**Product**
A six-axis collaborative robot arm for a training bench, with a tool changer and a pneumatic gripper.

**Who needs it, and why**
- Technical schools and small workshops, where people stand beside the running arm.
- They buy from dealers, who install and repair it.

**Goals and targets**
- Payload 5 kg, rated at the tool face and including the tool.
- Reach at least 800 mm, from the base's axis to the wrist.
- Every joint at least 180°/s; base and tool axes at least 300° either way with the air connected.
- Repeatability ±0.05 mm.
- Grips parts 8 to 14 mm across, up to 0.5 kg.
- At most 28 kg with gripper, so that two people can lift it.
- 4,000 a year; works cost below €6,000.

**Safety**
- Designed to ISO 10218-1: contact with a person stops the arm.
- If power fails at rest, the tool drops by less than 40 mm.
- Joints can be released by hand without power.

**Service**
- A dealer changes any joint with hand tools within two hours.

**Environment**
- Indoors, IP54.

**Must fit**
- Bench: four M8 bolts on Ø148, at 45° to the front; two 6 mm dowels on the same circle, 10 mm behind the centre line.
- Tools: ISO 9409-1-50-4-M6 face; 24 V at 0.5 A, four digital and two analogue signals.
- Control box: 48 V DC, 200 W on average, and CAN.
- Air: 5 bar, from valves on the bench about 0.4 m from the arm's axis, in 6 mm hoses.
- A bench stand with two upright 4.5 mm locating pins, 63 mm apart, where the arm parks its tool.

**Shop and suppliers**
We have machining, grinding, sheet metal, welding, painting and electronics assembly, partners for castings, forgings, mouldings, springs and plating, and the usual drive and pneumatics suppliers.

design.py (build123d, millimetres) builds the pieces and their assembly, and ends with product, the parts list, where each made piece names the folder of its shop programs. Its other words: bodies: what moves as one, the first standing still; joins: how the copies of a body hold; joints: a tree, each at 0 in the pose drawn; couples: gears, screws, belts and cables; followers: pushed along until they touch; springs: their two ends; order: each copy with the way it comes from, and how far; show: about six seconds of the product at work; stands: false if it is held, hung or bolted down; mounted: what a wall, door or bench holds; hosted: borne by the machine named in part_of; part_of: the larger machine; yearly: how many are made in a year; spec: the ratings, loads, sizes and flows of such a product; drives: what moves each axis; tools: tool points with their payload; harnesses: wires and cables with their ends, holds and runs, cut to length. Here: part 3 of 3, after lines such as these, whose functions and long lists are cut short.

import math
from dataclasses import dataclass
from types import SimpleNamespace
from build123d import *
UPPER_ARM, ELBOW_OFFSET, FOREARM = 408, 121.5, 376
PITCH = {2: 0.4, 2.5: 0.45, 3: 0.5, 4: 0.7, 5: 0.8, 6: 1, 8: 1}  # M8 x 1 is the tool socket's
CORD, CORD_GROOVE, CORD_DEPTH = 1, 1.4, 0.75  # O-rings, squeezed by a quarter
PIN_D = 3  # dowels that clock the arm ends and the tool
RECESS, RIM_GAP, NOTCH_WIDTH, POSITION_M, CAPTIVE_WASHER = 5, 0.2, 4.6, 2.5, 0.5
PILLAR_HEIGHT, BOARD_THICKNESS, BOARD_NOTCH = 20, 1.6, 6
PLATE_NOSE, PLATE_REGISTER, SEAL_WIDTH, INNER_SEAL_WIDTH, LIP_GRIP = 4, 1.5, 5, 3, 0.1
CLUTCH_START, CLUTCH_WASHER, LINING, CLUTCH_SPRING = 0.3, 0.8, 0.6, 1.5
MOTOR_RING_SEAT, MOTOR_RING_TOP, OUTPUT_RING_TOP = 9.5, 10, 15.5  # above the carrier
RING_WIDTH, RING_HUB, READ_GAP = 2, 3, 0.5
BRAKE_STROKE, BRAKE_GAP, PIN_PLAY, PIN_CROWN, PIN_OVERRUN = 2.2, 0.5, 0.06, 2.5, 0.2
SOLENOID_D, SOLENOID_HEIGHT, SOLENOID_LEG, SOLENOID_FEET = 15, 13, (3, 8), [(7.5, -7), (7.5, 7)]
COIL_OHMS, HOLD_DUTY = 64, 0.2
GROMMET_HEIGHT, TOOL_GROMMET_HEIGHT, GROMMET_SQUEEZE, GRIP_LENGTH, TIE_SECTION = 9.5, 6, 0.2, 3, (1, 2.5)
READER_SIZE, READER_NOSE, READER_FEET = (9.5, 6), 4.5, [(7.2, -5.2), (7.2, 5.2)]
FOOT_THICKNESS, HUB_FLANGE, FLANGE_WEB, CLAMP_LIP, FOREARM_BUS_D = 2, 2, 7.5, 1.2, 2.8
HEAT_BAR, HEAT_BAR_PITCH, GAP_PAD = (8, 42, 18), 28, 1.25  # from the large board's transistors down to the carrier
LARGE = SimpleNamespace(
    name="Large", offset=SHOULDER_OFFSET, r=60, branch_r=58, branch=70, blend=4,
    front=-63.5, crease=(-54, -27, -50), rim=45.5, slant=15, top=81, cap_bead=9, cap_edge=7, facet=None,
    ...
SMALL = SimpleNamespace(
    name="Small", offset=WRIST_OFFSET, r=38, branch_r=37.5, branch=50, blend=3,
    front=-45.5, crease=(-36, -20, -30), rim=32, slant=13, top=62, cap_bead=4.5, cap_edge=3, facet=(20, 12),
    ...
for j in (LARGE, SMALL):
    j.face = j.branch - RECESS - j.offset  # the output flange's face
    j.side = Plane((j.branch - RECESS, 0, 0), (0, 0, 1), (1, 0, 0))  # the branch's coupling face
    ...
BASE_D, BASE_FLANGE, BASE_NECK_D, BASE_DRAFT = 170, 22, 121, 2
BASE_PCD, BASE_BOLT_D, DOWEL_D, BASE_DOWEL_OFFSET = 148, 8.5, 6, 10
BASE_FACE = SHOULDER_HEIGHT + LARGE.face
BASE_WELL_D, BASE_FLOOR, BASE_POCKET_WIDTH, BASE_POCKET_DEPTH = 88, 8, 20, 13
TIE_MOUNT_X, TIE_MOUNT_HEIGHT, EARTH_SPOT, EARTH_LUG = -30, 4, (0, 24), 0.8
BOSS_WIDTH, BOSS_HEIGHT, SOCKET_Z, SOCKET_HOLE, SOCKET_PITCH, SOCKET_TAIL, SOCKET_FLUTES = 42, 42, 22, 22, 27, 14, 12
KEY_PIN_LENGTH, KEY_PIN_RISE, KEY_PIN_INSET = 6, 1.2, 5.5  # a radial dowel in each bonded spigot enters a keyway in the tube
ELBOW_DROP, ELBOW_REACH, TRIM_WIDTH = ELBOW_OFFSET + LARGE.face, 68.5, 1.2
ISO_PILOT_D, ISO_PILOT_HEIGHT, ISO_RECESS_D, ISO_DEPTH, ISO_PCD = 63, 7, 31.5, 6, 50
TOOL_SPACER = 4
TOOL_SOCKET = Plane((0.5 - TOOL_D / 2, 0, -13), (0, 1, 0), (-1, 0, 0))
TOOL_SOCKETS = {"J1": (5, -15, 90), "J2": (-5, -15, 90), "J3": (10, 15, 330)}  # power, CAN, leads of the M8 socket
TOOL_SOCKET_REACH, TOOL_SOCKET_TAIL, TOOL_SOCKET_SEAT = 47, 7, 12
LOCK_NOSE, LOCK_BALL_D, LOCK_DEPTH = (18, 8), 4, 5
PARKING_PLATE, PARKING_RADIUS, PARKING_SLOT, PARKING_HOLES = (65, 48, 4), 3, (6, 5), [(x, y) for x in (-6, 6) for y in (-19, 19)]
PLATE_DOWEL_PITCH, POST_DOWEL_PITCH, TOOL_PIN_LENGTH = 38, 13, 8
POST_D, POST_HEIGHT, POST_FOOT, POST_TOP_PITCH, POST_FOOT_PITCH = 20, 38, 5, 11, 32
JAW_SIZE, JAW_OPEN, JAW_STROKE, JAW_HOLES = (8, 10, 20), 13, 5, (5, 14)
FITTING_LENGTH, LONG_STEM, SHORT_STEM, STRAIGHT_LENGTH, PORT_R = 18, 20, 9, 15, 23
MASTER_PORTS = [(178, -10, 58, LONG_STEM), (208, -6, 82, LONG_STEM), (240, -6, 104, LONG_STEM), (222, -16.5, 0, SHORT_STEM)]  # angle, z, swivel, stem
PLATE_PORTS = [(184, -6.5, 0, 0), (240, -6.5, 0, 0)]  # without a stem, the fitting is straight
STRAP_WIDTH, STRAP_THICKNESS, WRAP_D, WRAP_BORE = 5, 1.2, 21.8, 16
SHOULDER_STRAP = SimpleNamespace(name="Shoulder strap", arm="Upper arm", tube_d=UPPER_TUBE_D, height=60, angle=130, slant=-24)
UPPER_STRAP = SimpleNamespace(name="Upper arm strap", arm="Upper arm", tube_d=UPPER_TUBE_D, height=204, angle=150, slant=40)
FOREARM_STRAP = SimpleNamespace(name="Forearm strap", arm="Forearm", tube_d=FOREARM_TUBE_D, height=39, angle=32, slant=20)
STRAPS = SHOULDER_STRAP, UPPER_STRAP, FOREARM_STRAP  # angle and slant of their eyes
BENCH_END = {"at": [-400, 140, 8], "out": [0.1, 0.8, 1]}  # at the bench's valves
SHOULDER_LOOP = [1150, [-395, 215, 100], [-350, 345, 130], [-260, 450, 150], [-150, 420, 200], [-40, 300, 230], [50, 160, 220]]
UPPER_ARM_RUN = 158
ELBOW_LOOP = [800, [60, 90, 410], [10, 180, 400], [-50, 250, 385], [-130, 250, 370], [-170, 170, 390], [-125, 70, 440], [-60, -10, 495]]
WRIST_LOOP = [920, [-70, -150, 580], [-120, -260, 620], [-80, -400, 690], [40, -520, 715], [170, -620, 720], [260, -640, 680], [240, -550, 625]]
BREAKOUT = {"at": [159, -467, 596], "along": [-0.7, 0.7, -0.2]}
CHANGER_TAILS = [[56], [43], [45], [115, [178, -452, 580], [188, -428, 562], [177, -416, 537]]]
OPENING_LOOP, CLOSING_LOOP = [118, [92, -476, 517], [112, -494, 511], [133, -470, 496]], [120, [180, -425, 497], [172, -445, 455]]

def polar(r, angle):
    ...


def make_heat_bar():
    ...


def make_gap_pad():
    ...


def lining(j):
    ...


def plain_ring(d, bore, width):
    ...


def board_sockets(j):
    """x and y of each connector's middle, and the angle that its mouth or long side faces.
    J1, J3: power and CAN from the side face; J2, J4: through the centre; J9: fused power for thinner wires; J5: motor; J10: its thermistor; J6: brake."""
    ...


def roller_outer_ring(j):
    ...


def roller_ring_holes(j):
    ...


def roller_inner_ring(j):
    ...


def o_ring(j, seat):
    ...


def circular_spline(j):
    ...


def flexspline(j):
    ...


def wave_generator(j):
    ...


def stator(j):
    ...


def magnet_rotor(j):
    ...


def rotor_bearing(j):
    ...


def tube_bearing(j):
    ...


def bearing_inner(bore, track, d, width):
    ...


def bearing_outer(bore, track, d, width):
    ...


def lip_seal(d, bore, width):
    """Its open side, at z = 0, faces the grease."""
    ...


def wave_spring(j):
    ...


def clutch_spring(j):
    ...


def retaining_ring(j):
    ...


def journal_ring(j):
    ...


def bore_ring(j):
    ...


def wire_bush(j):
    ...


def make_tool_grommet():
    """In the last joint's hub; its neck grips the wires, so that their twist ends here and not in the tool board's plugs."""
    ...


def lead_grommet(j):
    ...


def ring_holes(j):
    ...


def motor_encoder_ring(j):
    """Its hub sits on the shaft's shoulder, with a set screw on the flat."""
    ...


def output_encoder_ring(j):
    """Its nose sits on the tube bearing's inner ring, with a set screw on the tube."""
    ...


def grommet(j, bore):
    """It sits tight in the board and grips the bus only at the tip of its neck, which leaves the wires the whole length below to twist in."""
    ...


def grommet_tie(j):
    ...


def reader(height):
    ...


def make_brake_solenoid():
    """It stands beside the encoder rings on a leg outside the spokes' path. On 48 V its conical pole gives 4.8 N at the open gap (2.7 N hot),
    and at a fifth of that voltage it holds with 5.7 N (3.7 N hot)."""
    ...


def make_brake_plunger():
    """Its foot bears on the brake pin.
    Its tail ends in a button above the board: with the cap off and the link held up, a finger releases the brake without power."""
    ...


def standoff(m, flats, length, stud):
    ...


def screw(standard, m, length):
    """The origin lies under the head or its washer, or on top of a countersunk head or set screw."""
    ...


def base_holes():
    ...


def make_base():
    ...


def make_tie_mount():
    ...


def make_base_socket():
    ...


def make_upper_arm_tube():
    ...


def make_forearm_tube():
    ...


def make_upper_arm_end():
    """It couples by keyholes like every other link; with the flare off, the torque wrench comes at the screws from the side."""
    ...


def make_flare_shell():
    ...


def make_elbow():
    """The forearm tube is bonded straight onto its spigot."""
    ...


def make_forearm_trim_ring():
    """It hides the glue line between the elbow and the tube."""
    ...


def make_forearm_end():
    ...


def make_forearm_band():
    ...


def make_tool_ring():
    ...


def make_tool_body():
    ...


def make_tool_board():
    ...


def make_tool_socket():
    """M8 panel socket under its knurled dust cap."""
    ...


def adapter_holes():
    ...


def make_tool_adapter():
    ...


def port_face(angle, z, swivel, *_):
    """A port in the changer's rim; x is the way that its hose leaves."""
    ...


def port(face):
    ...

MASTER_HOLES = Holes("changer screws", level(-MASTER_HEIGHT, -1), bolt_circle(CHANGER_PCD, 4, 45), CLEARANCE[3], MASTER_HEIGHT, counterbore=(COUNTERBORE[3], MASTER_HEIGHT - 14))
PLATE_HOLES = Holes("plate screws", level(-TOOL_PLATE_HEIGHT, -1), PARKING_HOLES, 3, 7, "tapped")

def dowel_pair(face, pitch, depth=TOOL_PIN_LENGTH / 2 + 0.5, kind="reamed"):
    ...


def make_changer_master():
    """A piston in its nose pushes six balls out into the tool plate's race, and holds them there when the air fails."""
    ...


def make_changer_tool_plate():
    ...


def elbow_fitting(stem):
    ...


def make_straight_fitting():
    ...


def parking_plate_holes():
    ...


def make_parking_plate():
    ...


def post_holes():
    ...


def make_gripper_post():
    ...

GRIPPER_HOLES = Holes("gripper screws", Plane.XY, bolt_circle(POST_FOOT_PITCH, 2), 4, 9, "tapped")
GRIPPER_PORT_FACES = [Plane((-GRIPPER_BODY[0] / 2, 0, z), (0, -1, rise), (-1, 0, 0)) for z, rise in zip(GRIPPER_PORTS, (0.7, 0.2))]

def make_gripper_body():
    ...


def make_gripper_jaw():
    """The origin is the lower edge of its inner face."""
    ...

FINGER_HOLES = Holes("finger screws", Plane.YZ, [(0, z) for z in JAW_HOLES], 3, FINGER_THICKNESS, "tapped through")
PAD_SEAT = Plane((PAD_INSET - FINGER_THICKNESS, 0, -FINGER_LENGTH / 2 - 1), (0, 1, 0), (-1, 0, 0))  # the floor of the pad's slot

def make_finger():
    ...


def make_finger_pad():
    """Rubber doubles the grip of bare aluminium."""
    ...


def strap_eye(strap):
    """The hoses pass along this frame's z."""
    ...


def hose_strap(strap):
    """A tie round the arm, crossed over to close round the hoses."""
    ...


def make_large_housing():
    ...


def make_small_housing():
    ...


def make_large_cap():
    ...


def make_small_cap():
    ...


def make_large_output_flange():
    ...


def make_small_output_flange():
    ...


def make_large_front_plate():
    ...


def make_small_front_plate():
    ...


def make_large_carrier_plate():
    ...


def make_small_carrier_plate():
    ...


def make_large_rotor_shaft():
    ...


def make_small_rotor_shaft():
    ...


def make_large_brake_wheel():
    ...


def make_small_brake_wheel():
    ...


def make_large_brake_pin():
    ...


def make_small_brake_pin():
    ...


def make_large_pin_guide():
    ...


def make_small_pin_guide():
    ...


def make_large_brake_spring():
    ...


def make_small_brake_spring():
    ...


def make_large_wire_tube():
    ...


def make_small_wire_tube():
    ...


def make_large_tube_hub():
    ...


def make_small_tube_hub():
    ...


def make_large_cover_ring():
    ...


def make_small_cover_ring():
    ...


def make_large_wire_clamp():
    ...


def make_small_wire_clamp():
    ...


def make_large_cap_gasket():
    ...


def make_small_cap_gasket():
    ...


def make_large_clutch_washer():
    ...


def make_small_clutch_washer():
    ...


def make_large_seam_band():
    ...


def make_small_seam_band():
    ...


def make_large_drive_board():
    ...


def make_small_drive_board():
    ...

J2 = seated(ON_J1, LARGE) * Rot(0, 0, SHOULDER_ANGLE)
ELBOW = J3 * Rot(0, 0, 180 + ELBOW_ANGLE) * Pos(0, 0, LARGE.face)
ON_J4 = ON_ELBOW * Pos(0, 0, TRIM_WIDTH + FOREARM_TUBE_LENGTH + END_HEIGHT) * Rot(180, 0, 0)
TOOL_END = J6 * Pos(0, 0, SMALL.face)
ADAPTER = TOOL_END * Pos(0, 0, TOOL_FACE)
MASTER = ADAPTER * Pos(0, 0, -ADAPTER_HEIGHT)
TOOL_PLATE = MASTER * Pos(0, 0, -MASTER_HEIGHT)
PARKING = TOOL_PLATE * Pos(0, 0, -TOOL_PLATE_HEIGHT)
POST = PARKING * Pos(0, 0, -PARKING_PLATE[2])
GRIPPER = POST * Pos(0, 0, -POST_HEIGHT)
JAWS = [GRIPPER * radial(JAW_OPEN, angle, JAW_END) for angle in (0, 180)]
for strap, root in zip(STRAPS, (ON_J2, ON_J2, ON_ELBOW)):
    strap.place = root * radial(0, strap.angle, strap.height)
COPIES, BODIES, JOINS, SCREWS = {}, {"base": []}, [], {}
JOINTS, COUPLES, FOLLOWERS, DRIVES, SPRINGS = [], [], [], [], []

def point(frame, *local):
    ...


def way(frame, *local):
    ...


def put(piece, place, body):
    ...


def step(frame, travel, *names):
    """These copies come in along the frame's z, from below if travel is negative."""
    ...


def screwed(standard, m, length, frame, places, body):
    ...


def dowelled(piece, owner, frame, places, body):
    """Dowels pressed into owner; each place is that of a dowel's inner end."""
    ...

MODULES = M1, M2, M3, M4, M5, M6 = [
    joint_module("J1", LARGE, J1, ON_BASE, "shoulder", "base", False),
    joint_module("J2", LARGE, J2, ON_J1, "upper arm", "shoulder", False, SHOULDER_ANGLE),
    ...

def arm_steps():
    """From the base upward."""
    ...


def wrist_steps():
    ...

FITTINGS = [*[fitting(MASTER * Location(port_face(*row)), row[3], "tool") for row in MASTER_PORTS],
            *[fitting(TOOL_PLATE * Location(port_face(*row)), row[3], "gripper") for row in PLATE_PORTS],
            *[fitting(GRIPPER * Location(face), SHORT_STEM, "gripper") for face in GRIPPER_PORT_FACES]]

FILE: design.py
def gripper_steps():
    body, jaws, fingers = put("Gripper body", GRIPPER, "gripper"), [], []
    master, plate = put("Changer master", MASTER, "tool"), put("Changer tool plate", TOOL_PLATE, "gripper")
    JOINTS.append({"name": "tool change", "type": "slide", "on": "tool", "moves": "gripper", "at": point(TOOL_PLATE, 0, 0, -2), "axis": way(TOOL_PLATE, 0, 0, -1),
                   "range": [0, LOCK_NOSE[1] + 2], "comes_out": True, "holds_by": [master, plate]})
    for name, place in zip(("rear jaw", "front jaw"), JAWS):
        jaws.append(put("Gripper jaw", place, name))
        JOINTS.append({"name": name, "type": "slide", "on": "gripper", "moves": name, "at": point(place, 4, 0, 24), "axis": way(place, -1, 0, 0), "range": [0, JAW_STROKE]})
        DRIVES.append({"joint": name, "by": [body, jaws[-1]], "rated": 42, "peak": 60, "speed": 50})
        seat = place * Location(PAD_SEAT)
        finger, pad = put("Finger", place, name), put("Finger pad", seat, name)
        JOINS.append([pad, finger, "glue"])
        fingers += [{"group": f"{name} finger", "steps": [{"put": [finger]}, step(seat, 10, pad)]},
                    step(place, -30, f"@{name} finger"), screwed("ISO4762", 3, 12, place, FINGER_HOLES.places(JAW_SIZE[0]), name)]
    adapter, post, parking = put("Tool adapter", ADAPTER, "tool"), put("Gripper post", POST, "gripper"), put("Parking plate", PARKING, "gripper")
    pins = lambda owner, frame, holes: dowelled("Gripper dowel", owner, frame, holes.places(-TOOL_PIN_LENGTH / 2), "gripper")
    return [
        step(ADAPTER, -20, adapter), screwed("ISO4762", 6, 10, ADAPTER, adapter_holes()[0].places(), "tool"),
        {"group": "changer", "steps": [{"put": [master, plate]}, pins(plate, TOOL_PLATE, dowel_pair(PLATE_HOLES.face, PLATE_DOWEL_PITCH))]},
        step(MASTER, -20, "@changer"), screwed("ISO4762", 3, 20, MASTER, MASTER_HOLES.places(), "tool"),
        {"group": "post", "steps": [{"put": [post]}, *[pins(post, POST, holes) for holes in post_holes()[2:]]]},
        {"group": "gripper", "steps": [
            {"put": [body, *jaws]}, *fingers, step(POST, 20, "@post"),
            screwed("ISO4762", 4, 12, GRIPPER, GRIPPER_HOLES.places(POST_FOOT), "gripper"), step(PARKING, 20, parking),
            screwed("ISO10642", 4, 12, PARKING, parking_plate_holes()[1].places(), "gripper")]},
        step(PARKING, -20, "@gripper"), screwed("ISO4762", 3, 10, TOOL_PLATE, PLATE_HOLES.places(PARKING_PLATE[2]), "gripper"),
        *[each.step for each in reversed(FITTINGS)]]


# Machine screws and standoffs are set with removable thread locker. The screws of the caps go in dry: it would craze the PC-ABS.
ORDER = [*arm_steps(), *wrist_steps(), *[closing for m in MODULES for closing in m.closing],
         {"put": [put("Forearm band", ON_J4 * Pos(0, 0, RECESS - 0.3), "forearm")], "in_place": "opened"}, *gripper_steps(),
         {"put": [put(strap.name, strap.place, strap.arm.lower()) for strap in STRAPS], "in_place": "tied"}]
JOINS += [[f"{strap.name}-1", f"{strap.arm} tube-1", "tie"] for strap in STRAPS]


# ======== Wiring
# Rails: 48 V, isolated in the control box, comes through the base socket: 4 A on average, 20 A without end, 42 A for seconds.
#   The box holds the 20 A slow fuse, and the brake chopper that takes the drives' braking energy from 51 V on.
#   The pendant's stop button has the box slow the arm and cut the 48 V. Each board watches its rail: under 40 or over 55 V a window comparator
#   opens all six transistors of the bridge and drops the brake. The motor is never shorted, so the clutch alone sets the stopping torque.
#   A suppressor holds the spike to 75 V; the capacitors on the rail bear 80 V, its transistors and regulators 100. Thermistors watch bridge and winding.
#   Each drive board makes 12 V for its gate drivers, and from that 3.3 V, 0.15 A for controller and encoders; the tool board makes 3.3 V, and 12 or 24 V, 0.8 A.
#   Earth comes from the socket to a screw in the base, and goes on through the screws and bearings of the joints.
# In each joint: motor on J5 (three half bridges; large 14 A, 22 at peak; small 2.6 A, 4.2 at peak), motor encoder on J7, output encoder on J8,
#   the large motor's thermistor on J10. The brake's 12 V coil is on J6 (fuse and low-side switch): it gets the full 48 V, 0.75 A for 50 ms
#   once the motor has eased the spoke off the pin, and is then held by pulses of 20%, 0.15 A and 1.4 W.
# The bus runs from board to board: 48 V on J1 and J2, three wires a pole up to the elbow; CAN on J3 and J4, terminated on the tool board.
#   Thinner wires start behind a fuse: the forearm's behind 7 A, the wrist's behind 6.3 A, the tool's behind 2 A. The gripper's valves stand on the bench.
#   Each bus is tied untwisted with its joint in the middle of its range, and so twists one turn each way. That asks 141 mm along the axis of AWG20,
#   120 of AWG22 and 105 of AWG24; the large joints give 155 mm and more, J4 and J5 121, and J6 113.
LEAD_LENGTHS = {"Large": {"motor": 34, "phases": 70, "thermistor": 22, "brake": 38, "motor encoder": 45, "output encoder": 45},
                "Small": {"motor": 56, "brake": 35, "motor encoder": 40, "output encoder": 40}}
TAIL_LENGTHS = {"Large edge": (37, 50), "Large J2": (25, 23), "Large J9": (27, 26), "Small edge": (34, 50), "Small J2": (26, 19), "Small J9": (27, 18),
                "Base": (44, 45), "Tool": (62, 62)}  # power, CAN
EARTH_LENGTH = 68
ONE_LANE, TWO_LANES = (0,), (-1.3, 2)  # off the middle of a grip: a quad; power wires and CAN pair


def joint_leads(m):
    """Motor, brake and encoder leads climb through the notches in the board's edge."""
    j, frame, edge, lengths = m.size, m.frame, m.size.notch_r + 2.5, LEAD_LENGTHS[m.size.name]
    at = lambda r, angle, z: point(frame, *polar(r, angle), z)
    up, outward = way(frame, 0, 0, 1), lambda angle: way(frame, *polar(1, angle), 0)

    def leads(name, copy, start, out, angle, ref, route, wires):
        return {"name": f"{m.name} {name}", "after": f"@{m.name} board",
                "ends": {"unit": {"on": copy, "by": "lead", "at": start, "out": out, "row": outward(angle + 90)},
                         "board": {"board": m.board, "ref": ref, "fitted_in_place": ref == "J5"}},
                "runs": [["unit", lengths[name], *route, "board"]],
                "wires": [[net, f"unit.{k}", f"board.{k}", *wire] for k, (net, *wire) in enumerate(wires, 1)]}

    size, amps = ("AWG16", 14) if j is LARGE else ("AWG22", 2.6)
    a, top = j.lead_angle, j.board_z + BOARD_THICKNESS
    phases = [(net, f"{size} PTFE {colour}", amps) for net, colour in zip("UVW", ("black", "grey", "brown"))]
    sensor = [(net, "AWG28 PTFE white", 0.001) for net in ("T_MOTOR", "GND")]
    winding, climb = (m.stator, at(j.lead_r, a, j.stack[1] + j.winding), up, a, "J5"), at(j.lead_r, a, j.deck + 1)
    if j is LARGE:
        motor = leads("motor", *winding, [climb, "fork", lengths["phases"], at(edge, a + 16, top + 9), at(edge + 7, a + 42, top + 7), at(edge + 11, a + 58, top + 4)], phases)
        motor["ends"]["sensor"] = {"board": m.board, "ref": "J10"}
        motor["holds"] = {"fork": {"at": at(edge, a, j.board_z), "along": up}}
        motor["runs"].append(["fork", lengths["thermistor"], at(edge - 4, a - 5, top + 10), "sensor"])
        motor["wires"] += [[net, f"unit.{k + 3}", f"sensor.{k}", *wire] for k, (net, *wire) in enumerate(sensor, 1)]
    else:
        motor = leads("motor", *winding, [climb, at(edge, a, j.board_z), at(edge - 4, a, top + 13)], [sensor[0], *phases, sensor[1]])
    encoders = (("motor encoder", ("ENC_A", "ENC_B", "ENC_Z")), ("output encoder", ("ABS_CLK", "ABS_DATA")))
    return [
        motor,
        leads("brake", m.solenoid, at(j.solenoid_r + SOLENOID_D / 2, j.brake_angle, j.deck + 13), outward(j.brake_angle), j.brake_angle, "J6",
              [at(edge, j.brake_angle, j.board_z), at(edge, j.brake_angle, top + 6), point(frame, *board_sockets(j)["J6"][:2], top + 10)],
              [(net, f"AWG28 PTFE {colour}", round(48 * HOLD_DUTY / COIL_OHMS, 2)) for net, colour in (("COIL", "red"), ("BRAKE", "black"))]),
        *[leads(name, copy, at(j.ring_r + READ_GAP + READER_SIZE[0], angle, j.deck + 5), outward(angle), angle, ref,
                [at(edge, angle, j.board_z), at(edge - 3.5, angle, top + 10)],
                [(net, f"AWG30 PTFE {colour}", 0.03) for net, colour in zip(("+3V3", "GND", *signals), ("red", "black", "yellow", "green", "white"))])
          for (name, signals), copy, angle, ref in zip(encoders, m.readers, j.reader_angles, ("J7", "J8"))]]


def side_by_side(frame, x, z, lanes, **hold):
    """One grip on all that lies in its lanes."""
    return [{**hold, "at": point(frame, x, y, z), "along": way(frame, 0, 0, 1)} for y in lanes]


def board_edge(m, lanes=ONE_LANE):
    """The ends of a bus that comes in by the side face. A draw cord takes it up through the carrier's open notch as the coupling closes; the clamp goes in last."""
    j, frame, x = m.size, m.frame, m.size.bus_r
    return SimpleNamespace(lengths=TAIL_LENGTHS[f"{j.name} edge"], rail="+48V",
                           ends=[{"board": m.board, "ref": "J1", "by": "screw", "out": way(frame, 1, 0, 0), "after": m.clamp}, {"board": m.board, "ref": "J3", "after": m.clamp}],
                           holds=side_by_side(frame, x, j.deck - 2, lanes, by=m.clamp, after=m.clamp),
                           tails=[[point(frame, x, -2, j.board_z - 3)], [point(frame, x, 3, j.board_z + 6), point(frame, x - 5, 5, j.board_z + 13)]],
                           onward=[[point(frame, j.sleeve_r + 5, y, 13), point(frame, j.side.origin.X - 3, y, 1)] for y in lanes])


def board_centre(m, ref="J2", rail="+48V", lanes=ONE_LANE, **later):
    """The ends that come up the wire tube and through the grommet."""
    j, frame, sockets, tip = m.size, m.frame, board_sockets(m.size), m.size.board_z + GROMMET_HEIGHT
    return SimpleNamespace(lengths=TAIL_LENGTHS[f"{j.name} {ref}"], rail=rail,
                           ends=[{"board": m.board, "ref": ref, "by": "screw", "out": way(frame, *polar(1, sockets[ref][2]), 0), **later},
                                 {"board": m.board, "ref": "J4", "fitted_in_place": True, **later}],
                           holds=side_by_side(frame, 0, tip - GRIP_LENGTH / 2, lanes, by=m.grommet, **later),
                           tails=[[point(frame, sockets[ref][0] / 4, sockets[ref][1] / 4, tip + 4)], [point(frame, sockets["J4"][0] / 2, sockets["J4"][1] / 2, tip + 4.5)]],
                           onward=[[point(frame, 0, 2 * y, z) for z in (j.deck, 0, j.face + 15)] for y in lanes])


def strand(a, b, n, wires, size, amps, **cover):
    """The ends, tails and wires of a bus's power (n = 0) or CAN (n = 1)."""
    start, end = (f"{('power', 'can')[n]}_{side}" for side in "ab")
    return SimpleNamespace(ends={start: a.ends[n], end: b.ends[n]},
                           tails=[{"via": ["a", a.lengths[n], *a.tails[n], start], **cover}, {"via": ["b", b.lengths[n], *b.tails[n], end], **cover}],
                           wires=[[net, f"{start}.{k}", f"{end}.{k}", f"{size} PTFE flex {colour}", amps] for k, (net, colour) in enumerate(wires, 1)])


def power_wires(a, b, size, amps, count=1):
    plus = "+48V" if a.rail == b.rail else f"{a.rail}>{b.rail}"
    return strand(a, b, 0, [(plus, "red")] * count + [("GND", "black")] * count, size, round(amps / count, 2))


def can_wires(a, b):
    return strand(a, b, 1, [("CANH", "white"), ("CANL", "blue")], "AWG26", 0.05, cover="twisted")

def trunk(name, a, b, lane, length, between, after, strands, **cover):
    return {"name": name, "after": after, "ends": {key: end for s in strands for key, end in s.ends.items()}, "holds": {"a": a.holds[lane], "b": b.holds[lane]},
            "runs": [{"via": ["a", length, *a.onward[lane], *between, *b.onward[lane][::-1], "b"], **cover}, *[tail for s in strands for tail in s.tails]],
            "wires": [wire for turn in zip(*[s.wires for s in strands]) for wire in turn]}


def heavy_bus(name, a, b, lengths, between, after, **cover):
    """Three red and three black wires, and beside them the CAN pair, twisted from end to end."""
    return [trunk(f"{name} bus", a, b, 0, lengths[0], between, after, [power_wires(a, b, "AWG20", 20, 3)], **cover),
            trunk(f"{name} CAN pair", a, b, 1, lengths[1], between, after, [can_wires(a, b)], cover="twisted")]


def light_bus(name, a, b, length, between, after, size, amps):
    """A twisted star quad: white opposite blue and red opposite black, so that the power pair's field cancels in the CAN pair."""
    return trunk(f"{name} bus", a, b, 0, length, between, after, [power_wires(a, b, size, amps), can_wires(a, b)], cover="twisted")


def air_hoses():
    """Four hoses run from the bench's valves to the changer in a closed, ribbed wrap, and two go on from the changer to the gripper.
    Three straps grip the wrap and nothing slides: shoulder, elbow and wrist each have a loop of their own, which stands clear of the arm."""
    mouths, holds = [each.mouth for each in FITTINGS], {"split": BREAKOUT}
    for k, strap in enumerate(STRAPS, 1):
        eye = strap.place * strap_eye(strap)
        holds[f"strap{k}"] = {"by": f"{strap.name}-1", "at": point(eye, 0, 0, 0), "along": way(eye, 0, 0, 1)}
    hose = lambda a, b: {"kind": "light blue PU hose 6x4", "d": 6, "from": a, "to": b}
    wrapped = [["bench", *SHOULDER_LOOP, "strap1"], ["strap1", UPPER_ARM_RUN, "strap2"], ["strap2", *ELBOW_LOOP, "strap3"], ["strap3", *WRIST_LOOP, "split"]]
    return [{"name": "Arm hoses", "ends": {"bench": {"by": "open", **BENCH_END}, **{f"port{k}": mouths[k] for k in range(4)}},
             "holds": holds, "cables": [hose("bench", f"port{k}") for k in range(4)],
             "runs": [*[{"via": via, "cover": f"white conduit {WRAP_BORE}"} for via in wrapped], *[["split", *via, f"port{k}"] for k, via in enumerate(CHANGER_TAILS)]]},
            *[{"name": name, "ends": {"changer": mouths[a], "gripper": mouths[b]}, "runs": [["changer", *via, "gripper"]], "cables": [hose("changer", "gripper")]}
              for name, a, b, via in (("Opening hose", 4, 6, OPENING_LOOP), ("Closing hose", 5, 7, CLOSING_LOOP))]]


def socket_leads(y, z):
    return {"on": "Base socket-1", "by": "lead", "at": [SOCKET_TAIL - BASE_D / 2, y, SOCKET_Z + z], "out": [1, 0, 0], "row": [0, 1, 0], "pitch": 2.2}


def tool_tail(ref):
    """Half a turn round the tool's room: enough to plug in with the tool end held off."""
    side = math.copysign(1, TOOL_SOCKETS[ref][0])
    return [point(TOOL_END, side * x, y, z) for x, y, z in ((3, 2, -12.5), (11, 6, -12), (19, 0, -8), (16, -11, -4), (8, -15, -3))]


BASE_END = SimpleNamespace(lengths=TAIL_LENGTHS["Base"], rail="+48V", ends=[socket_leads(0, -2), socket_leads(-4, 3)],
                           holds=side_by_side(Location(Plane((TIE_MOUNT_X, 0, BASE_FLOOR), (0, 0, 1), (1, 0, 0))), TIE_MOUNT_HEIGHT + 2.5, 0, TWO_LANES, tie="Tie mount-1"),
                           tails=[[], []], onward=[[[-6, -aside, 19], [-aside, 0, BASE_FACE - 6]] for aside in TWO_LANES])
TOOL_BOARD_END = SimpleNamespace(lengths=TAIL_LENGTHS["Tool"], rail="+48V", ends=[{"board": "Tool board-1", "ref": ref, "fitted_in_place": True} for ref in ("J1", "J2")],
                                 holds=side_by_side(TOOL_END, 0, GRIP_LENGTH / 2 - TOOL_GROMMET_HEIGHT, ONE_LANE, by=M6.mouth),
                                 tails=[tool_tail("J1"), tool_tail("J2")], onward=[[]])
TOOL_WIRES = zip(("GND", "+24V", "IO1", "IO2", "IO3", "IO4", "AI1", "AI2"), ("white", "brown", "green", "yellow", "grey", "pink", "blue", "red"))
HARNESSES = [
    *[harness for m in MODULES for harness in joint_leads(m)],
    {"name": "Earth lead", "after": "Base socket-1",
     "ends": {"socket": socket_leads(5, 3), "lug": {"on": "Earth screw-1", "by": "ring M4", "at": point(base_holes()[5].places()[0], 0, 0, 0), "out": [-1, -0.4, 0], "row": [0, 0, 1]}},
     "runs": [["socket", EARTH_LENGTH, [-42, 7, SOCKET_Z + 1], "lug"]], "wires": [["PE", "socket.1", "lug.1", "AWG14 PTFE green-yellow"]]},
    *heavy_bus("Base", BASE_END, board_centre(M1, lanes=TWO_LANES, after="@J1"), (215, 215), [], "Base socket-1"),
    *heavy_bus("Shoulder", board_edge(M1, TWO_LANES), board_centre(M2, lanes=[-y for y in TWO_LANES]), (192, 187), [], "@J2 board"),
    *heavy_bus("Upper arm", board_edge(M2, TWO_LANES), board_edge(M3, TWO_LANES), (420, 420), [point(J2, UPPER_ARM / 2, 10, 0)], "@upper arm", cover="braid"),
    light_bus("Forearm", board_centre(M3, "J9", "FUSED_48V"), board_edge(M4), 577,
              [point(ELBOW, 3, 0, -20), point(ELBOW, 40, 0, -ELBOW_DROP), point(ELBOW, FOREARM / 2, 8, -ELBOW_DROP)], "@J3 board", "AWG20", 7),
    light_bus("Wrist 1", board_centre(M4, "J2", "WRIST_48V"), board_edge(M5), 147, [], "@J4 board", "AWG22", 5.7),
    light_bus("Wrist 2", board_centre(M5, "J2", "WRIST_48V"), board_edge(M6), 147, [], "@J5 board", "AWG22", 3.1),
    light_bus("Tool", board_centre(M6, "J9", "FUSED_48V"), TOOL_BOARD_END, 119, [], "@J6 board", "AWG24", 0.5),
    # The socket's crimped contacts pass its tapped hole bare. The leads reach well out of the open tool body, where they are pushed into their housing.
    {"name": "Tool socket leads", "after": "Tool socket-1",
     "ends": {"socket": {"on": "Tool socket-1", "by": "lead", "at": point(TOOL_END * Location(TOOL_SOCKET), 0, 0, -TOOL_SOCKET_TAIL), "out": way(TOOL_END, 1, 0, 0), "pitch": 0.5},
              "board": {"board": "Tool board-1", "ref": "J3", "fitted_in_place": True}},
     "runs": [["socket", 60, *[point(TOOL_END, *spot) for spot in ((-23, 6, -13), (-14, 17, -11), (-2, 19, -6), (7, 16, -5))], "board"]],
     "wires": [[net, f"socket.{k}", f"board.{k}", f"AWG28 silicone {colour}", 0.8 if k < 3 else 0.1] for k, (net, colour) in enumerate(TOOL_WIRES, 1)]},
    *air_hoses()]


def copies(piece, shape):
    return [place * shape for place in COPIES[piece]]


if __name__ == "__main__":
    assembly = Compound(children=[
        *copies("Large housing", make_large_housing()),  # Large housing
        *copies("Large stator", stator(LARGE)),  # Large stator
        *copies("Large carrier plate", make_large_carrier_plate()),  # Large carrier plate
        *copies("Large cap", make_large_cap()),  # Large cap
        *copies("Large drive board", make_large_drive_board()),  # Large drive board
        *copies("Large grommet", grommet(LARGE, LARGE.bus_d)),  # Large grommet
        *copies("Large grommet tie", grommet_tie(LARGE)),  # Large grommet tie
        *copies("Large wire clamp", make_large_wire_clamp()),  # Large wire clamp
        *copies("Large lead grommet", lead_grommet(LARGE)),  # Large lead grommet
        *copies("Large cap gasket", make_large_cap_gasket()),  # Large cap gasket
        *copies("Large front plate", make_large_front_plate()),  # Large front plate
        *copies("Large shaft seal", lip_seal(LARGE.seal_d, LARGE.shaft_d, SEAL_WIDTH)),  # Large shaft seal
        *copies("Large tube seal", lip_seal(LARGE.shaft_bore, LARGE.tube_d - LIP_GRIP, INNER_SEAL_WIDTH)),  # Large tube seal
        *copies("Large bore ring", bore_ring(LARGE)),  # Large bore ring
        *copies("Large flexspline O-ring", o_ring(LARGE, "flexspline")),  # Large flexspline O-ring
        *copies("Large spline O-ring", o_ring(LARGE, "spline")),  # Large spline O-ring
        *copies("Large hub O-ring", o_ring(LARGE, "hub")),  # Large hub O-ring
        *copies("Large wave spring", wave_spring(LARGE)),  # Large wave spring
        *copies("Large flexspline", flexspline(LARGE)),  # Large flexspline
        *copies("Large crossed roller outer ring", roller_outer_ring(LARGE)),  # Large crossed roller outer ring
        *copies("Large seam band", make_large_seam_band()),  # Large seam band
        *copies("Large circular spline", circular_spline(LARGE)),  # Large circular spline
        *copies("Large crossed roller inner ring", roller_inner_ring(LARGE)),  # Large crossed roller inner ring
        *copies("Large output flange", make_large_output_flange()),  # Large output flange
        *copies("Large tube hub", make_large_tube_hub()),  # Large tube hub
        *copies("Large wire tube", make_large_wire_tube()),  # Large wire tube
        *copies("Large cover ring", make_large_cover_ring()),  # Large cover ring
        *copies("Large wire bush", wire_bush(LARGE)),  # Large wire bush
        *copies("Large output encoder ring", output_encoder_ring(LARGE)),  # Large output encoder ring
        *copies("Large rotor shaft", make_large_rotor_shaft()),  # Large rotor shaft
        *copies("Large magnet rotor", magnet_rotor(LARGE)),  # Large magnet rotor
        *copies("Large wave generator", wave_generator(LARGE)),  # Large wave generator
        *copies("Large motor encoder ring", motor_encoder_ring(LARGE)),  # Large motor encoder ring
        *copies("Large tube bearing inner ring", bearing_inner(*tube_bearing(LARGE))),  # Large tube bearing inner ring
        *copies("Large tube bearing outer ring", bearing_outer(*tube_bearing(LARGE))),  # Large tube bearing outer ring
        *copies("Large clutch lining", lining(LARGE)),  # Large clutch lining
        *copies("Large brake wheel", make_large_brake_wheel()),  # Large brake wheel
        *copies("Large brake pin", make_large_brake_pin()),  # Large brake pin
        *copies("Large pin guide", make_large_pin_guide()),  # Large pin guide
        *copies("Large brake spring", make_large_brake_spring()),  # Large brake spring
        *copies("Large clutch spring", clutch_spring(LARGE)),  # Large clutch spring
        *copies("Large clutch washer", make_large_clutch_washer()),  # Large clutch washer
        *copies("Large retaining ring", retaining_ring(LARGE)),  # Large retaining ring
        *copies("Large journal ring", journal_ring(LARGE)),  # Large journal ring
        *copies("Large bearing inner ring", bearing_inner(*rotor_bearing(LARGE))),  # Large bearing inner ring
        *copies("Large bearing outer ring", bearing_outer(*rotor_bearing(LARGE))),  # Large bearing outer ring
        *copies("Brake solenoid", make_brake_solenoid()),  # Brake solenoid
        *copies("Brake plunger", make_brake_plunger()),  # Brake plunger
        *copies("Motor encoder reader", reader(MOTOR_RING_TOP)),  # Motor encoder reader
        *copies("Output encoder reader", reader(OUTPUT_RING_TOP)),  # Output encoder reader
        *copies("Large cap standoff", standoff(3, 5, LARGE.standoff, 10)),  # Large cap standoff
        *copies("Board pillar", standoff(2.5, 4.5, PILLAR_HEIGHT, 5)),  # Board pillar
        *copies("Heat bar", make_heat_bar()),  # Heat bar
        *copies("Gap pad", make_gap_pad()),  # Gap pad
        *copies("Elbow grommet", grommet(LARGE, FOREARM_BUS_D)),  # Elbow grommet
        *copies("Tool grommet", make_tool_grommet()),  # Tool grommet
        *copies("Small housing", make_small_housing()),  # Small housing
        *copies("Small stator", stator(SMALL)),  # Small stator
        *copies("Small carrier plate", make_small_carrier_plate()),  # Small carrier plate
        *copies("Small cap", make_small_cap()),  # Small cap
        *copies("Small drive board", make_small_drive_board()),  # Small drive board
        *copies("Small grommet", grommet(SMALL, SMALL.bus_d)),  # Small grommet
        *copies("Small grommet tie", grommet_tie(SMALL)),  # Small grommet tie
        *copies("Small wire clamp", make_small_wire_clamp()),  # Small wire clamp
        *copies("Small lead grommet", lead_grommet(SMALL)),  # Small lead grommet
        *copies("Small cap gasket", make_small_cap_gasket()),  # Small cap gasket
        *copies("Small front plate", make_small_front_plate()),  # Small front plate
        *copies("Small shaft seal", lip_seal(SMALL.seal_d, SMALL.shaft_d, SEAL_WIDTH)),  # Small shaft seal
        *copies("Small tube seal", lip_seal(SMALL.shaft_bore, SMALL.tube_d - LIP_GRIP, INNER_SEAL_WIDTH)),  # Small tube seal
        *copies("Small bore ring", bore_ring(SMALL)),  # Small bore ring
        *copies("Small flexspline O-ring", o_ring(SMALL, "flexspline")),  # Small flexspline O-ring
        *copies("Small spline O-ring", o_ring(SMALL, "spline")),  # Small spline O-ring
        *copies("Small hub O-ring", o_ring(SMALL, "hub")),  # Small hub O-ring
        *copies("Small wave spring", wave_spring(SMALL)),  # Small wave spring
        *copies("Small flexspline", flexspline(SMALL)),  # Small flexspline
        *copies("Small crossed roller outer ring", roller_outer_ring(SMALL)),  # Small crossed roller outer ring
        *copies("Small seam band", make_small_seam_band()),  # Small seam band
        *copies("Small circular spline", circular_spline(SMALL)),  # Small circular spline
        *copies("Small crossed roller inner ring", roller_inner_ring(SMALL)),  # Small crossed roller inner ring
        *copies("Small output flange", make_small_output_flange()),  # Small output flange
        *copies("Small tube hub", make_small_tube_hub()),  # Small tube hub
        *copies("Small wire tube", make_small_wire_tube()),  # Small wire tube
        *copies("Small cover ring", make_small_cover_ring()),  # Small cover ring
        *copies("Small wire bush", wire_bush(SMALL)),  # Small wire bush
        *copies("Small output encoder ring", output_encoder_ring(SMALL)),  # Small output encoder ring
        *copies("Small rotor shaft", make_small_rotor_shaft()),  # Small rotor shaft
        *copies("Small magnet rotor", magnet_rotor(SMALL)),  # Small magnet rotor
        *copies("Small wave generator", wave_generator(SMALL)),  # Small wave generator
        *copies("Small motor encoder ring", motor_encoder_ring(SMALL)),  # Small motor encoder ring
        *copies("Small tube bearing inner ring", bearing_inner(*tube_bearing(SMALL))),  # Small tube bearing inner ring
        *copies("Small tube bearing outer ring", bearing_outer(*tube_bearing(SMALL))),  # Small tube bearing outer ring
        *copies("Small clutch lining", lining(SMALL)),  # Small clutch lining
        *copies("Small brake wheel", make_small_brake_wheel()),  # Small brake wheel
        *copies("Small brake pin", make_small_brake_pin()),  # Small brake pin
        *copies("Small pin guide", make_small_pin_guide()),  # Small pin guide
        *copies("Small brake spring", make_small_brake_spring()),  # Small brake spring
        *copies("Small clutch spring", clutch_spring(SMALL)),  # Small clutch spring
        *copies("Small clutch washer", make_small_clutch_washer()),  # Small clutch washer
        *copies("Small retaining ring", retaining_ring(SMALL)),  # Small retaining ring
        *copies("Small journal ring", journal_ring(SMALL)),  # Small journal ring
        *copies("Small bearing inner ring", bearing_inner(*rotor_bearing(SMALL))),  # Small bearing inner ring
        *copies("Small bearing outer ring", bearing_outer(*rotor_bearing(SMALL))),  # Small bearing outer ring
        *copies("Small cap standoff", standoff(3, 5, SMALL.standoff, 10)),  # Small cap standoff
        *copies("Long elbow fitting", elbow_fitting(LONG_STEM)),  # Long elbow fitting
        *copies("Elbow fitting", elbow_fitting(SHORT_STEM)),  # Elbow fitting
        *copies("Straight fitting", make_straight_fitting()),  # Straight fitting
        *copies("Upper arm end", make_upper_arm_end()),  # Upper arm end
        *copies("Upper arm tube", make_upper_arm_tube()),  # Upper arm tube
        *copies("Forearm end", make_forearm_end()),  # Forearm end
        *copies("Forearm tube", make_forearm_tube()),  # Forearm tube
        *copies("Key pin", plain_ring(PIN_D, 0, KEY_PIN_LENGTH)),  # Key pin
        *copies("Base", make_base()),  # Base
        *copies("Earth screw", screw("ISO7045", 4, 6)),  # Earth screw
        *copies("Tie mount", make_tie_mount()),  # Tie mount
        *copies("Base socket", make_base_socket()),  # Base socket
        *copies("Mounting bolt", screw("ISO4762", 8, BASE_FLANGE - 2)),  # Mounting bolt
        *copies("Flare shell", make_flare_shell()),  # Flare shell
        *copies("Flare screw", screw("ISO7045", 2.2, 9.5)),  # Flare screw
        *copies("Elbow", make_elbow()),  # Elbow
        *copies("Forearm trim ring", make_forearm_trim_ring()),  # Forearm trim ring
        *copies("Tool body", make_tool_body()),  # Tool body
        *copies("Board spacer", plain_ring(5, 2.7, TOOL_SPACER)),  # Board spacer
        *copies("Tool board", make_tool_board()),  # Tool board
        *copies("Tool socket", make_tool_socket()),  # Tool socket
        *copies("Tool ring", make_tool_ring()),  # Tool ring
        *copies("Forearm band", make_forearm_band()),  # Forearm band
        *copies("Gripper body", make_gripper_body()),  # Gripper body
        *copies("Gripper jaw", make_gripper_jaw()),  # Gripper jaw
        *copies("Finger", make_finger()),  # Finger
        *copies("Finger pad", make_finger_pad()),  # Finger pad
        *copies("Tool adapter", make_tool_adapter()),  # Tool adapter
        *copies("Tool dowel", plain_ring(DOWEL_D, 0, 10)),  # Tool dowel
        *copies("Changer master", make_changer_master()),  # Changer master
        *copies("Changer tool plate", make_changer_tool_plate()),  # Changer tool plate
        *copies("Gripper post", make_gripper_post()),  # Gripper post
        *copies("Gripper dowel", plain_ring(PIN_D, 0, TOOL_PIN_LENGTH)),  # Gripper dowel
        *copies("Parking plate", make_parking_plate()),  # Parking plate
        *copies("Shoulder strap", hose_strap(SHOULDER_STRAP)),  # Shoulder strap
        *copies("Upper arm strap", hose_strap(UPPER_STRAP)),  # Upper arm strap
        *copies("Forearm strap", hose_strap(FOREARM_STRAP)),  # Forearm strap
        *copies("Set screw M2x3", screw("ISO4026", 2, 3)),  # Set screw M2x3
        *copies("Countersunk screw M2x5", screw("ISO10642", 2, 5)),  # Countersunk screw M2x5
        *copies("Countersunk screw M2x10", screw("ISO10642", 2, 10)),  # Countersunk screw M2x10
        *copies("Countersunk screw M3x12", screw("ISO10642", 3, 12)),  # Countersunk screw M3x12
        *copies("Countersunk screw M4x12", screw("ISO10642", 4, 12)),  # Countersunk screw M4x12
        *copies("Hexagon screw M3x12", screw("ISO10644", 3, 12)),  # Hexagon screw M3x12
        *copies("Hexagon screw M4x14", screw("ISO10644", 4, 14)),  # Hexagon screw M4x14
        *copies("Socket screw M2x5", screw("ISO4762", 2, 5)),  # Socket screw M2x5
        *copies("Socket screw M2.5x5", screw("ISO4762", 2.5, 5)),  # Socket screw M2.5x5
        *copies("Socket screw M3x8", screw("ISO4762", 3, 8)),  # Socket screw M3x8
        *copies("Socket screw M3x10", screw("ISO4762", 3, 10)),  # Socket screw M3x10
        *copies("Socket screw M3x12", screw("ISO4762", 3, 12)),  # Socket screw M3x12
        *copies("Socket screw M3x20", screw("ISO4762", 3, 20)),  # Socket screw M3x20
        *copies("Socket screw M3x25", screw("ISO4762", 3, 25)),  # Socket screw M3x25
        *copies("Socket screw M4x12", screw("ISO4762", 4, 12)),  # Socket screw M4x12
        *copies("Socket screw M4x30", screw("ISO4762", 4, 30)),  # Socket screw M4x30
        *copies("Socket screw M4x35", screw("ISO4762", 4, 35)),  # Socket screw M4x35
        *copies("Socket screw M6x10", screw("ISO4762", 6, 10)),  # Socket screw M6x10
        *copies("Pan screw M2.5x6", screw("ISO7045", 2.5, 6)),  # Pan screw M2.5x6
        *copies("Pan screw M2.5x10", screw("ISO7045", 2.5, 10)),  # Pan screw M2.5x10
    ])

# ======== Product
ORANGE, BLACK, CHARCOAL, ANODISED = "#f58a33 paint", "#26262a paint", "#303036 plastic", "black anodised"
WROUGHT, DIE_CAST, CAST = "aluminium 6061-T6", "aluminium A380", "aluminium A356"


def made(piece, material, finish, **more):
    return {piece: {"folder": piece.lower().replace(" ", "_"), "material": material, "finish": finish, **more}}


def bought(piece, name, material, finish, grams, threads=(), **more):
    return {piece: {"bought": name, "material": material, "finish": finish, "grams": grams, **({"threads": threads} if threads else {}), **more}}


def thread(male, m, z0, z1):
    return {"male": male, "d": m, "pitch": PITCH[m], "from": [0, 0, z0], "to": [0, 0, z1]}


def screw_piece(piece, standard, m, length):
    if standard == "ISO10644":
        return bought(piece, f"hexagon screw M{m} x {length} with captive washer, ISO 10644", "steel", "blackened steel", {3: 1, 4: 2.1}[m], [thread(True, m, 0, CAPTIVE_WASHER - length)])[piece]
    return {"bought": f"{standard} M{m}x{length}"}


def joint_pieces(j):
    n, by_size = j.name, lambda large, small: large if j is LARGE else small
    gear = f"strain wave reducer, hat type, high torque, size {j.gear_size}, ratio {j.ratio - 1}, with sealed crossed roller bearing"
    motor = f"frameless servo motor {j.stator_d} x {j.stack[1] - j.stack[0]}, 48 V, {by_size('1.6 N m, 4500 rpm, 750 W', '0.3 N m, 4000 rpm, 125 W')}, with winding thermistor"
    steady = f"sealed ball bearing {j.tube_bearing}, {j.tube_d} x {j.shaft_bore} x {j.tube_bearing_width}"
    return {
        **made(f"{n} housing", DIE_CAST, ORANGE), **made(f"{n} cap", "PC-ABS", CHARCOAL),
        **made(f"{n} output flange", WROUGHT, ANODISED), **made(f"{n} front plate", WROUGHT, "aluminium"),
        **made(f"{n} carrier plate", WROUGHT, "aluminium"), **made(f"{n} rotor shaft", "alloy steel 42CrMo4", "steel"),
        **made(f"{n} brake wheel", "alloy steel 42CrMo4", "steel"), **made(f"{n} wire tube", "stainless steel 304", "stainless steel"),
        **made(f"{n} brake pin", "alloy steel 42CrMo4", "steel"), **made(f"{n} pin guide", "phosphor bronze", "bronze"), **made(f"{n} brake spring", "spring steel", "steel"),
        **made(f"{n} tube hub", WROUGHT, "aluminium"), **made(f"{n} cover ring", "acetal (POM)", "black plastic"),
        **made(f"{n} seam band", "rubber NBR", "black rubber"), **made(f"{n} wire clamp", "rubber NBR", "black rubber"),
        **made(f"{n} clutch washer", "spring steel", "steel"), **made(f"{n} cap gasket", "foam", "black rubber"), **made(f"{n} drive board", "FR4", "green"),
        **bought(f"{n} flexspline", gear, "steel", "steel", by_size(130, 40)),
        **bought(f"{n} circular spline", gear, "steel", "blackened steel", by_size(190, 45)),
        **bought(f"{n} wave generator", gear, "steel", "steel", by_size(190, 40)),
        **bought(f"{n} crossed roller outer ring", gear, "steel", "steel", by_size(430, 155)),
        **bought(f"{n} crossed roller inner ring", gear, "steel", "steel", by_size(440, 135), roller_ring_holes(j).threads()),
        **bought(f"{n} stator", motor, "steel", "copper", by_size(1000, 220)), **bought(f"{n} magnet rotor", motor, "steel", "nickel", by_size(360, 62)),
        f"{n} bearing inner ring": {"bought": f"BEARING {j.bearing}"}, f"{n} bearing outer ring": {"bought": f"BEARING {j.bearing}"},
        **bought(f"{n} shaft seal", f"radial lip seal {j.shaft_d} x {j.seal_d} x {SEAL_WIDTH}", "rubber NBR", "black rubber", by_size(6, 3.5)),
        **bought(f"{n} tube seal", f"radial lip seal {j.tube_d} x {j.shaft_bore} x {INNER_SEAL_WIDTH}", "rubber NBR", "black rubber", by_size(1, 0.4)),
        **{f"{n} {seat} O-ring": {"bought": f"ORING {bore:g}x{CORD}"} for seat, (bore, _) in j.cords.items()},
        **bought(f"{n} bore ring", f"internal spiral retaining ring for a {j.bearing_d} mm bore", "spring steel", "steel", by_size(2, 1.2), flexible=True),
        **bought(f"{n} clutch lining", f"torque limiter friction facing {j.clutch_d} x {j.shaft_d} x {LINING}, dry friction 0.35", "phenolic", "dark brown plastic", by_size(0.4, 0.2)),
        **bought(f"{n} wave spring", f"wave washer for a {j.bearing_d} mm bearing, 2 mm free height", "spring steel", "steel", by_size(1, 0.5)),
        **bought(f"{n} clutch spring", f"wave spring {j.clutch_d} x {j.shaft_d}, 3.5 mm free height, {j.clutch_force} N at {CLUTCH_SPRING} mm", "spring steel", "steel", by_size(2, 0.3)),
        **bought(f"{n} retaining ring", f"spiral retaining ring for a {j.end_d} mm DIN 471 groove", "spring steel", "steel", by_size(1.5, 0.6), flexible=True),
        **bought(f"{n} journal ring", f"spiral retaining ring for a {j.shaft_d} mm DIN 471 groove", "spring steel", "steel", by_size(1.6, 0.7), flexible=True),
        **bought(f"{n} tube bearing inner ring", steady, "steel", "steel", by_size(1.2, 0.5)), **bought(f"{n} tube bearing outer ring", steady, "steel", "steel", by_size(1.9, 0.7)),
        **bought(f"{n} wire bush", f"flanged nylon bush for a {j.tube_d - 2} mm hole", "PA6", "black plastic", 0.2),
        **bought(f"{n} lead grommet", f"rubber sleeve grommet for a {j.lead_hole} mm hole", "rubber", "black rubber", 0.2),
        **bought(f"{n} grommet", f"rubber cable grommet with neck for a {j.tube_d - 2} mm hole", "rubber", "black rubber", by_size(0.8, 0.3)),
        **bought(f"{n} grommet tie", "nylon cable tie 100 x 2.5", "PA6", "white plastic", 0.1),
        **bought(f"{n} motor encoder ring", f"incremental magnetic encoder ring {2 * j.ring_r:g} x {j.ring_seat}, on a set screw hub", "steel", "dark grey plastic", by_size(17, 8),
                 ring_holes(j)[0].threads()),
        **bought(f"{n} output encoder ring", f"absolute magnetic encoder ring {2 * j.ring_r:g} x {j.tube_d}, on a set screw hub", "steel", "dark grey plastic", by_size(21, 10),
                 ring_holes(j)[1].threads()),
        **bought(f"{n} cap standoff", f"hexagon standoff M3 x {j.standoff}, male and female", "brass", "nickel", 5.5,
                 [thread(True, 3, 0, -10), thread(False, 3, j.standoff, j.standoff - 7)])}


SOLENOID = f"tubular push solenoid {SOLENOID_D} x {SOLENOID_HEIGHT}, {COIL_OHMS} ohm, 48 V to pull in and 1.4 W to hold, {BRAKE_STROKE} mm stroke, with manual override"
CHANGER = "pneumatic tool changer, 48 mm, 5 kg, ball lock, two air passages"
PARALLEL_GRIPPER = "pneumatic parallel gripper, 20 mm cylinder, 10 mm stroke, 42 N at 5 bar"

product = {
    "name": "Six-axis collaborative robot arm, 5 kg, with pneumatic gripper",
    "yearly": 4000,
    "pieces": {
        **joint_pieces(LARGE), **joint_pieces(SMALL),
        **made("Base", CAST, BLACK), **made("Elbow", CAST, ORANGE), **made("Forearm trim ring", "PC-ABS", "dark grey plastic"),
        **made("Upper arm tube", WROUGHT, ORANGE), **made("Upper arm end", WROUGHT, ANODISED), **made("Flare shell", "PC-ABS", CHARCOAL),
        **made("Forearm tube", WROUGHT, ORANGE), **made("Forearm end", WROUGHT, ANODISED), **made("Forearm band", "rubber NBR", "dark grey rubber"),
        **made("Tool ring", WROUGHT, ANODISED), **made("Tool body", WROUGHT, ANODISED), **made("Tool board", "FR4", "green"),
        **made("Tool adapter", WROUGHT, "aluminium"), **made("Parking plate", WROUGHT, "aluminium"),
        **made("Gripper post", WROUGHT, "aluminium"), **made("Finger", WROUGHT, "aluminium"), **made("Finger pad", "rubber NBR", "black rubber"),
        **made("Heat bar", WROUGHT, "aluminium"),
        **bought("Gap pad", f"self-adhesive thermal pad {HEAT_BAR[1]} x {HEAT_BAR[0]} x {GAP_PAD}, 5 W/m K", "silicone", "grey rubber", 1.3),
        **bought("Elbow grommet", f"rubber cable grommet with neck for a {LARGE.tube_d - 2} mm hole and a 3 mm cable", "rubber", "black rubber", 0.6),
        **bought("Tool grommet", f"rubber strain relief grommet for a {SMALL.tube_d - 2} mm hole", "rubber", "black rubber", 0.3),
        **bought("Brake solenoid", SOLENOID, "steel", "zinc steel", 16), **bought("Brake plunger", SOLENOID, "steel", "steel", 2.8),
        **bought("Motor encoder reader", "incremental magnetic encoder read head 3.3 V, with lead", "PBT-GF30", "black plastic", 2),
        **bought("Output encoder reader", "absolute magnetic encoder read head 3.3 V, 20 bit, with lead", "PBT-GF30", "black plastic", 2.5),
        **bought("Board pillar", f"hexagon standoff M2.5 x {PILLAR_HEIGHT}, male and female", "brass", "nickel", 2.8,
                 [thread(True, 2.5, 0, -5), thread(False, 2.5, PILLAR_HEIGHT, PILLAR_HEIGHT - 7)]),
        **bought("Board spacer", "nylon spacer 5 x 2.7 x 4", "PA6", "white plastic", 0.1),
        **bought("Base socket", "flanged circular socket, 9 poles of 13 A, IP67, with leads", "zinc", "nickel", 60),
        **bought("Tie mount", "self-adhesive cable tie mount 13 x 13", "PA6", "white plastic", 0.3),
        **bought("Tool socket", "M8 panel socket, 8 poles, with leads and dust cap", "brass", "nickel", 9, [thread(True, 8, 0, -TOOL_SOCKET_TAIL)]),
        **bought("Changer master", CHANGER, "aluminium", "#f0a030 paint", 125, [t for row in MASTER_PORTS for t in port(port_face(*row)).threads()]),
        **bought("Changer tool plate", CHANGER, "aluminium", "#f0a030 paint", 60, PLATE_HOLES.threads() + [t for row in PLATE_PORTS for t in port(port_face(*row)).threads()]),
        **bought("Gripper body", PARALLEL_GRIPPER, "aluminium", "aluminium", 200, GRIPPER_HOLES.threads() + [t for face in GRIPPER_PORT_FACES for t in port(face).threads()]),
        **bought("Gripper jaw", PARALLEL_GRIPPER, "steel", "steel", 18),
        **bought("Elbow fitting", "push-in swivel elbow M5 for 6 mm hose", "PBT-GF30", "white plastic", 4, [thread(True, 5, 0, -3.5)]),
        **bought("Long elbow fitting", "extended push-in swivel elbow M5 for 6 mm hose", "PBT-GF30", "white plastic", 7, [thread(True, 5, 0, -3.5)]),
        **bought("Straight fitting", "straight push-in fitting M5 for 6 mm hose", "PBT-GF30", "white plastic", 3, [thread(True, 5, 0, -3.5)]),
        **bought("Shoulder strap", "nylon cable tie 400 x 5", "PA6", "white plastic", 2.5),
        **bought("Upper arm strap", "nylon cable tie 400 x 5", "PA6", "white plastic", 2.5),
        **bought("Forearm strap", "nylon cable tie 350 x 5", "PA6", "white plastic", 2),
        "Tool dowel": {"bought": "ISO2338 6x10"}, "Gripper dowel": {"bought": f"ISO2338 {PIN_D}x{TOOL_PIN_LENGTH}"}, "Key pin": {"bought": f"ISO2338 {PIN_D}x{KEY_PIN_LENGTH}"},
        "Flare screw": {"bought": "TAPPING 2.2x9.5"}, "Earth screw": {"bought": "ISO7045 M4x6"},
        "Mounting bolt": {"bought": "M8 socket head bench bolt, drawn down to the bench top", "material": "steel", "finish": "blackened steel", "grams": 19, "hosted": True,
                          "threads": [{**thread(True, 8, 0, 2 - BASE_FLANGE), "pitch": 1.25}]},
        **{piece: screw_piece(piece, *size) for piece, size in SCREWS.items()}},
    "bodies": BODIES, "joins": JOINS, "joints": JOINTS, "couples": COUPLES, "followers": FOLLOWERS, "drives": DRIVES, "springs": SPRINGS,
    "tools": [{"on": "Tool body-1", "at": point(ADAPTER, 0, 0, 0), "payload_kg": 5}],
    "harnesses": HARNESSES,
    "order": ORDER,
    "show": [
        {"move": {"J1": -35, "J2": 25, "J3": 12, "J4": 37}, "seconds": 1.2},
        {"move": {"front jaw": JAW_STROKE, "rear jaw": JAW_STROKE}, "seconds": 0.4},
        {"move": {"J1": 10, "J2": -5, "J3": -10, "J4": -30, "J5": 45, "J6": 40}, "seconds": 1.5},
        {"move": {"J1": 70, "J2": 30, "J3": 2, "J4": 32, "J5": 0, "J6": 90}, "seconds": 1.5},
        {"move": {"front jaw": 0, "rear jaw": 0}, "seconds": 0.4},
        {"move": {"J1": 0, "J2": 0, "J3": 0, "J4": 0, "J6": 0}, "seconds": 1.4}],
    "stands": False, "part_of": "robot training bench", "mounted": ["Base-1"],
    "spec": {"grams": 24700,
             "volts": 48, "watts": 200, "ip": 54, "mates": [["Tool body-1", f"PCD {ISO_PCD}"], ["Base-1", f"PCD {BASE_PCD}"]]},
}
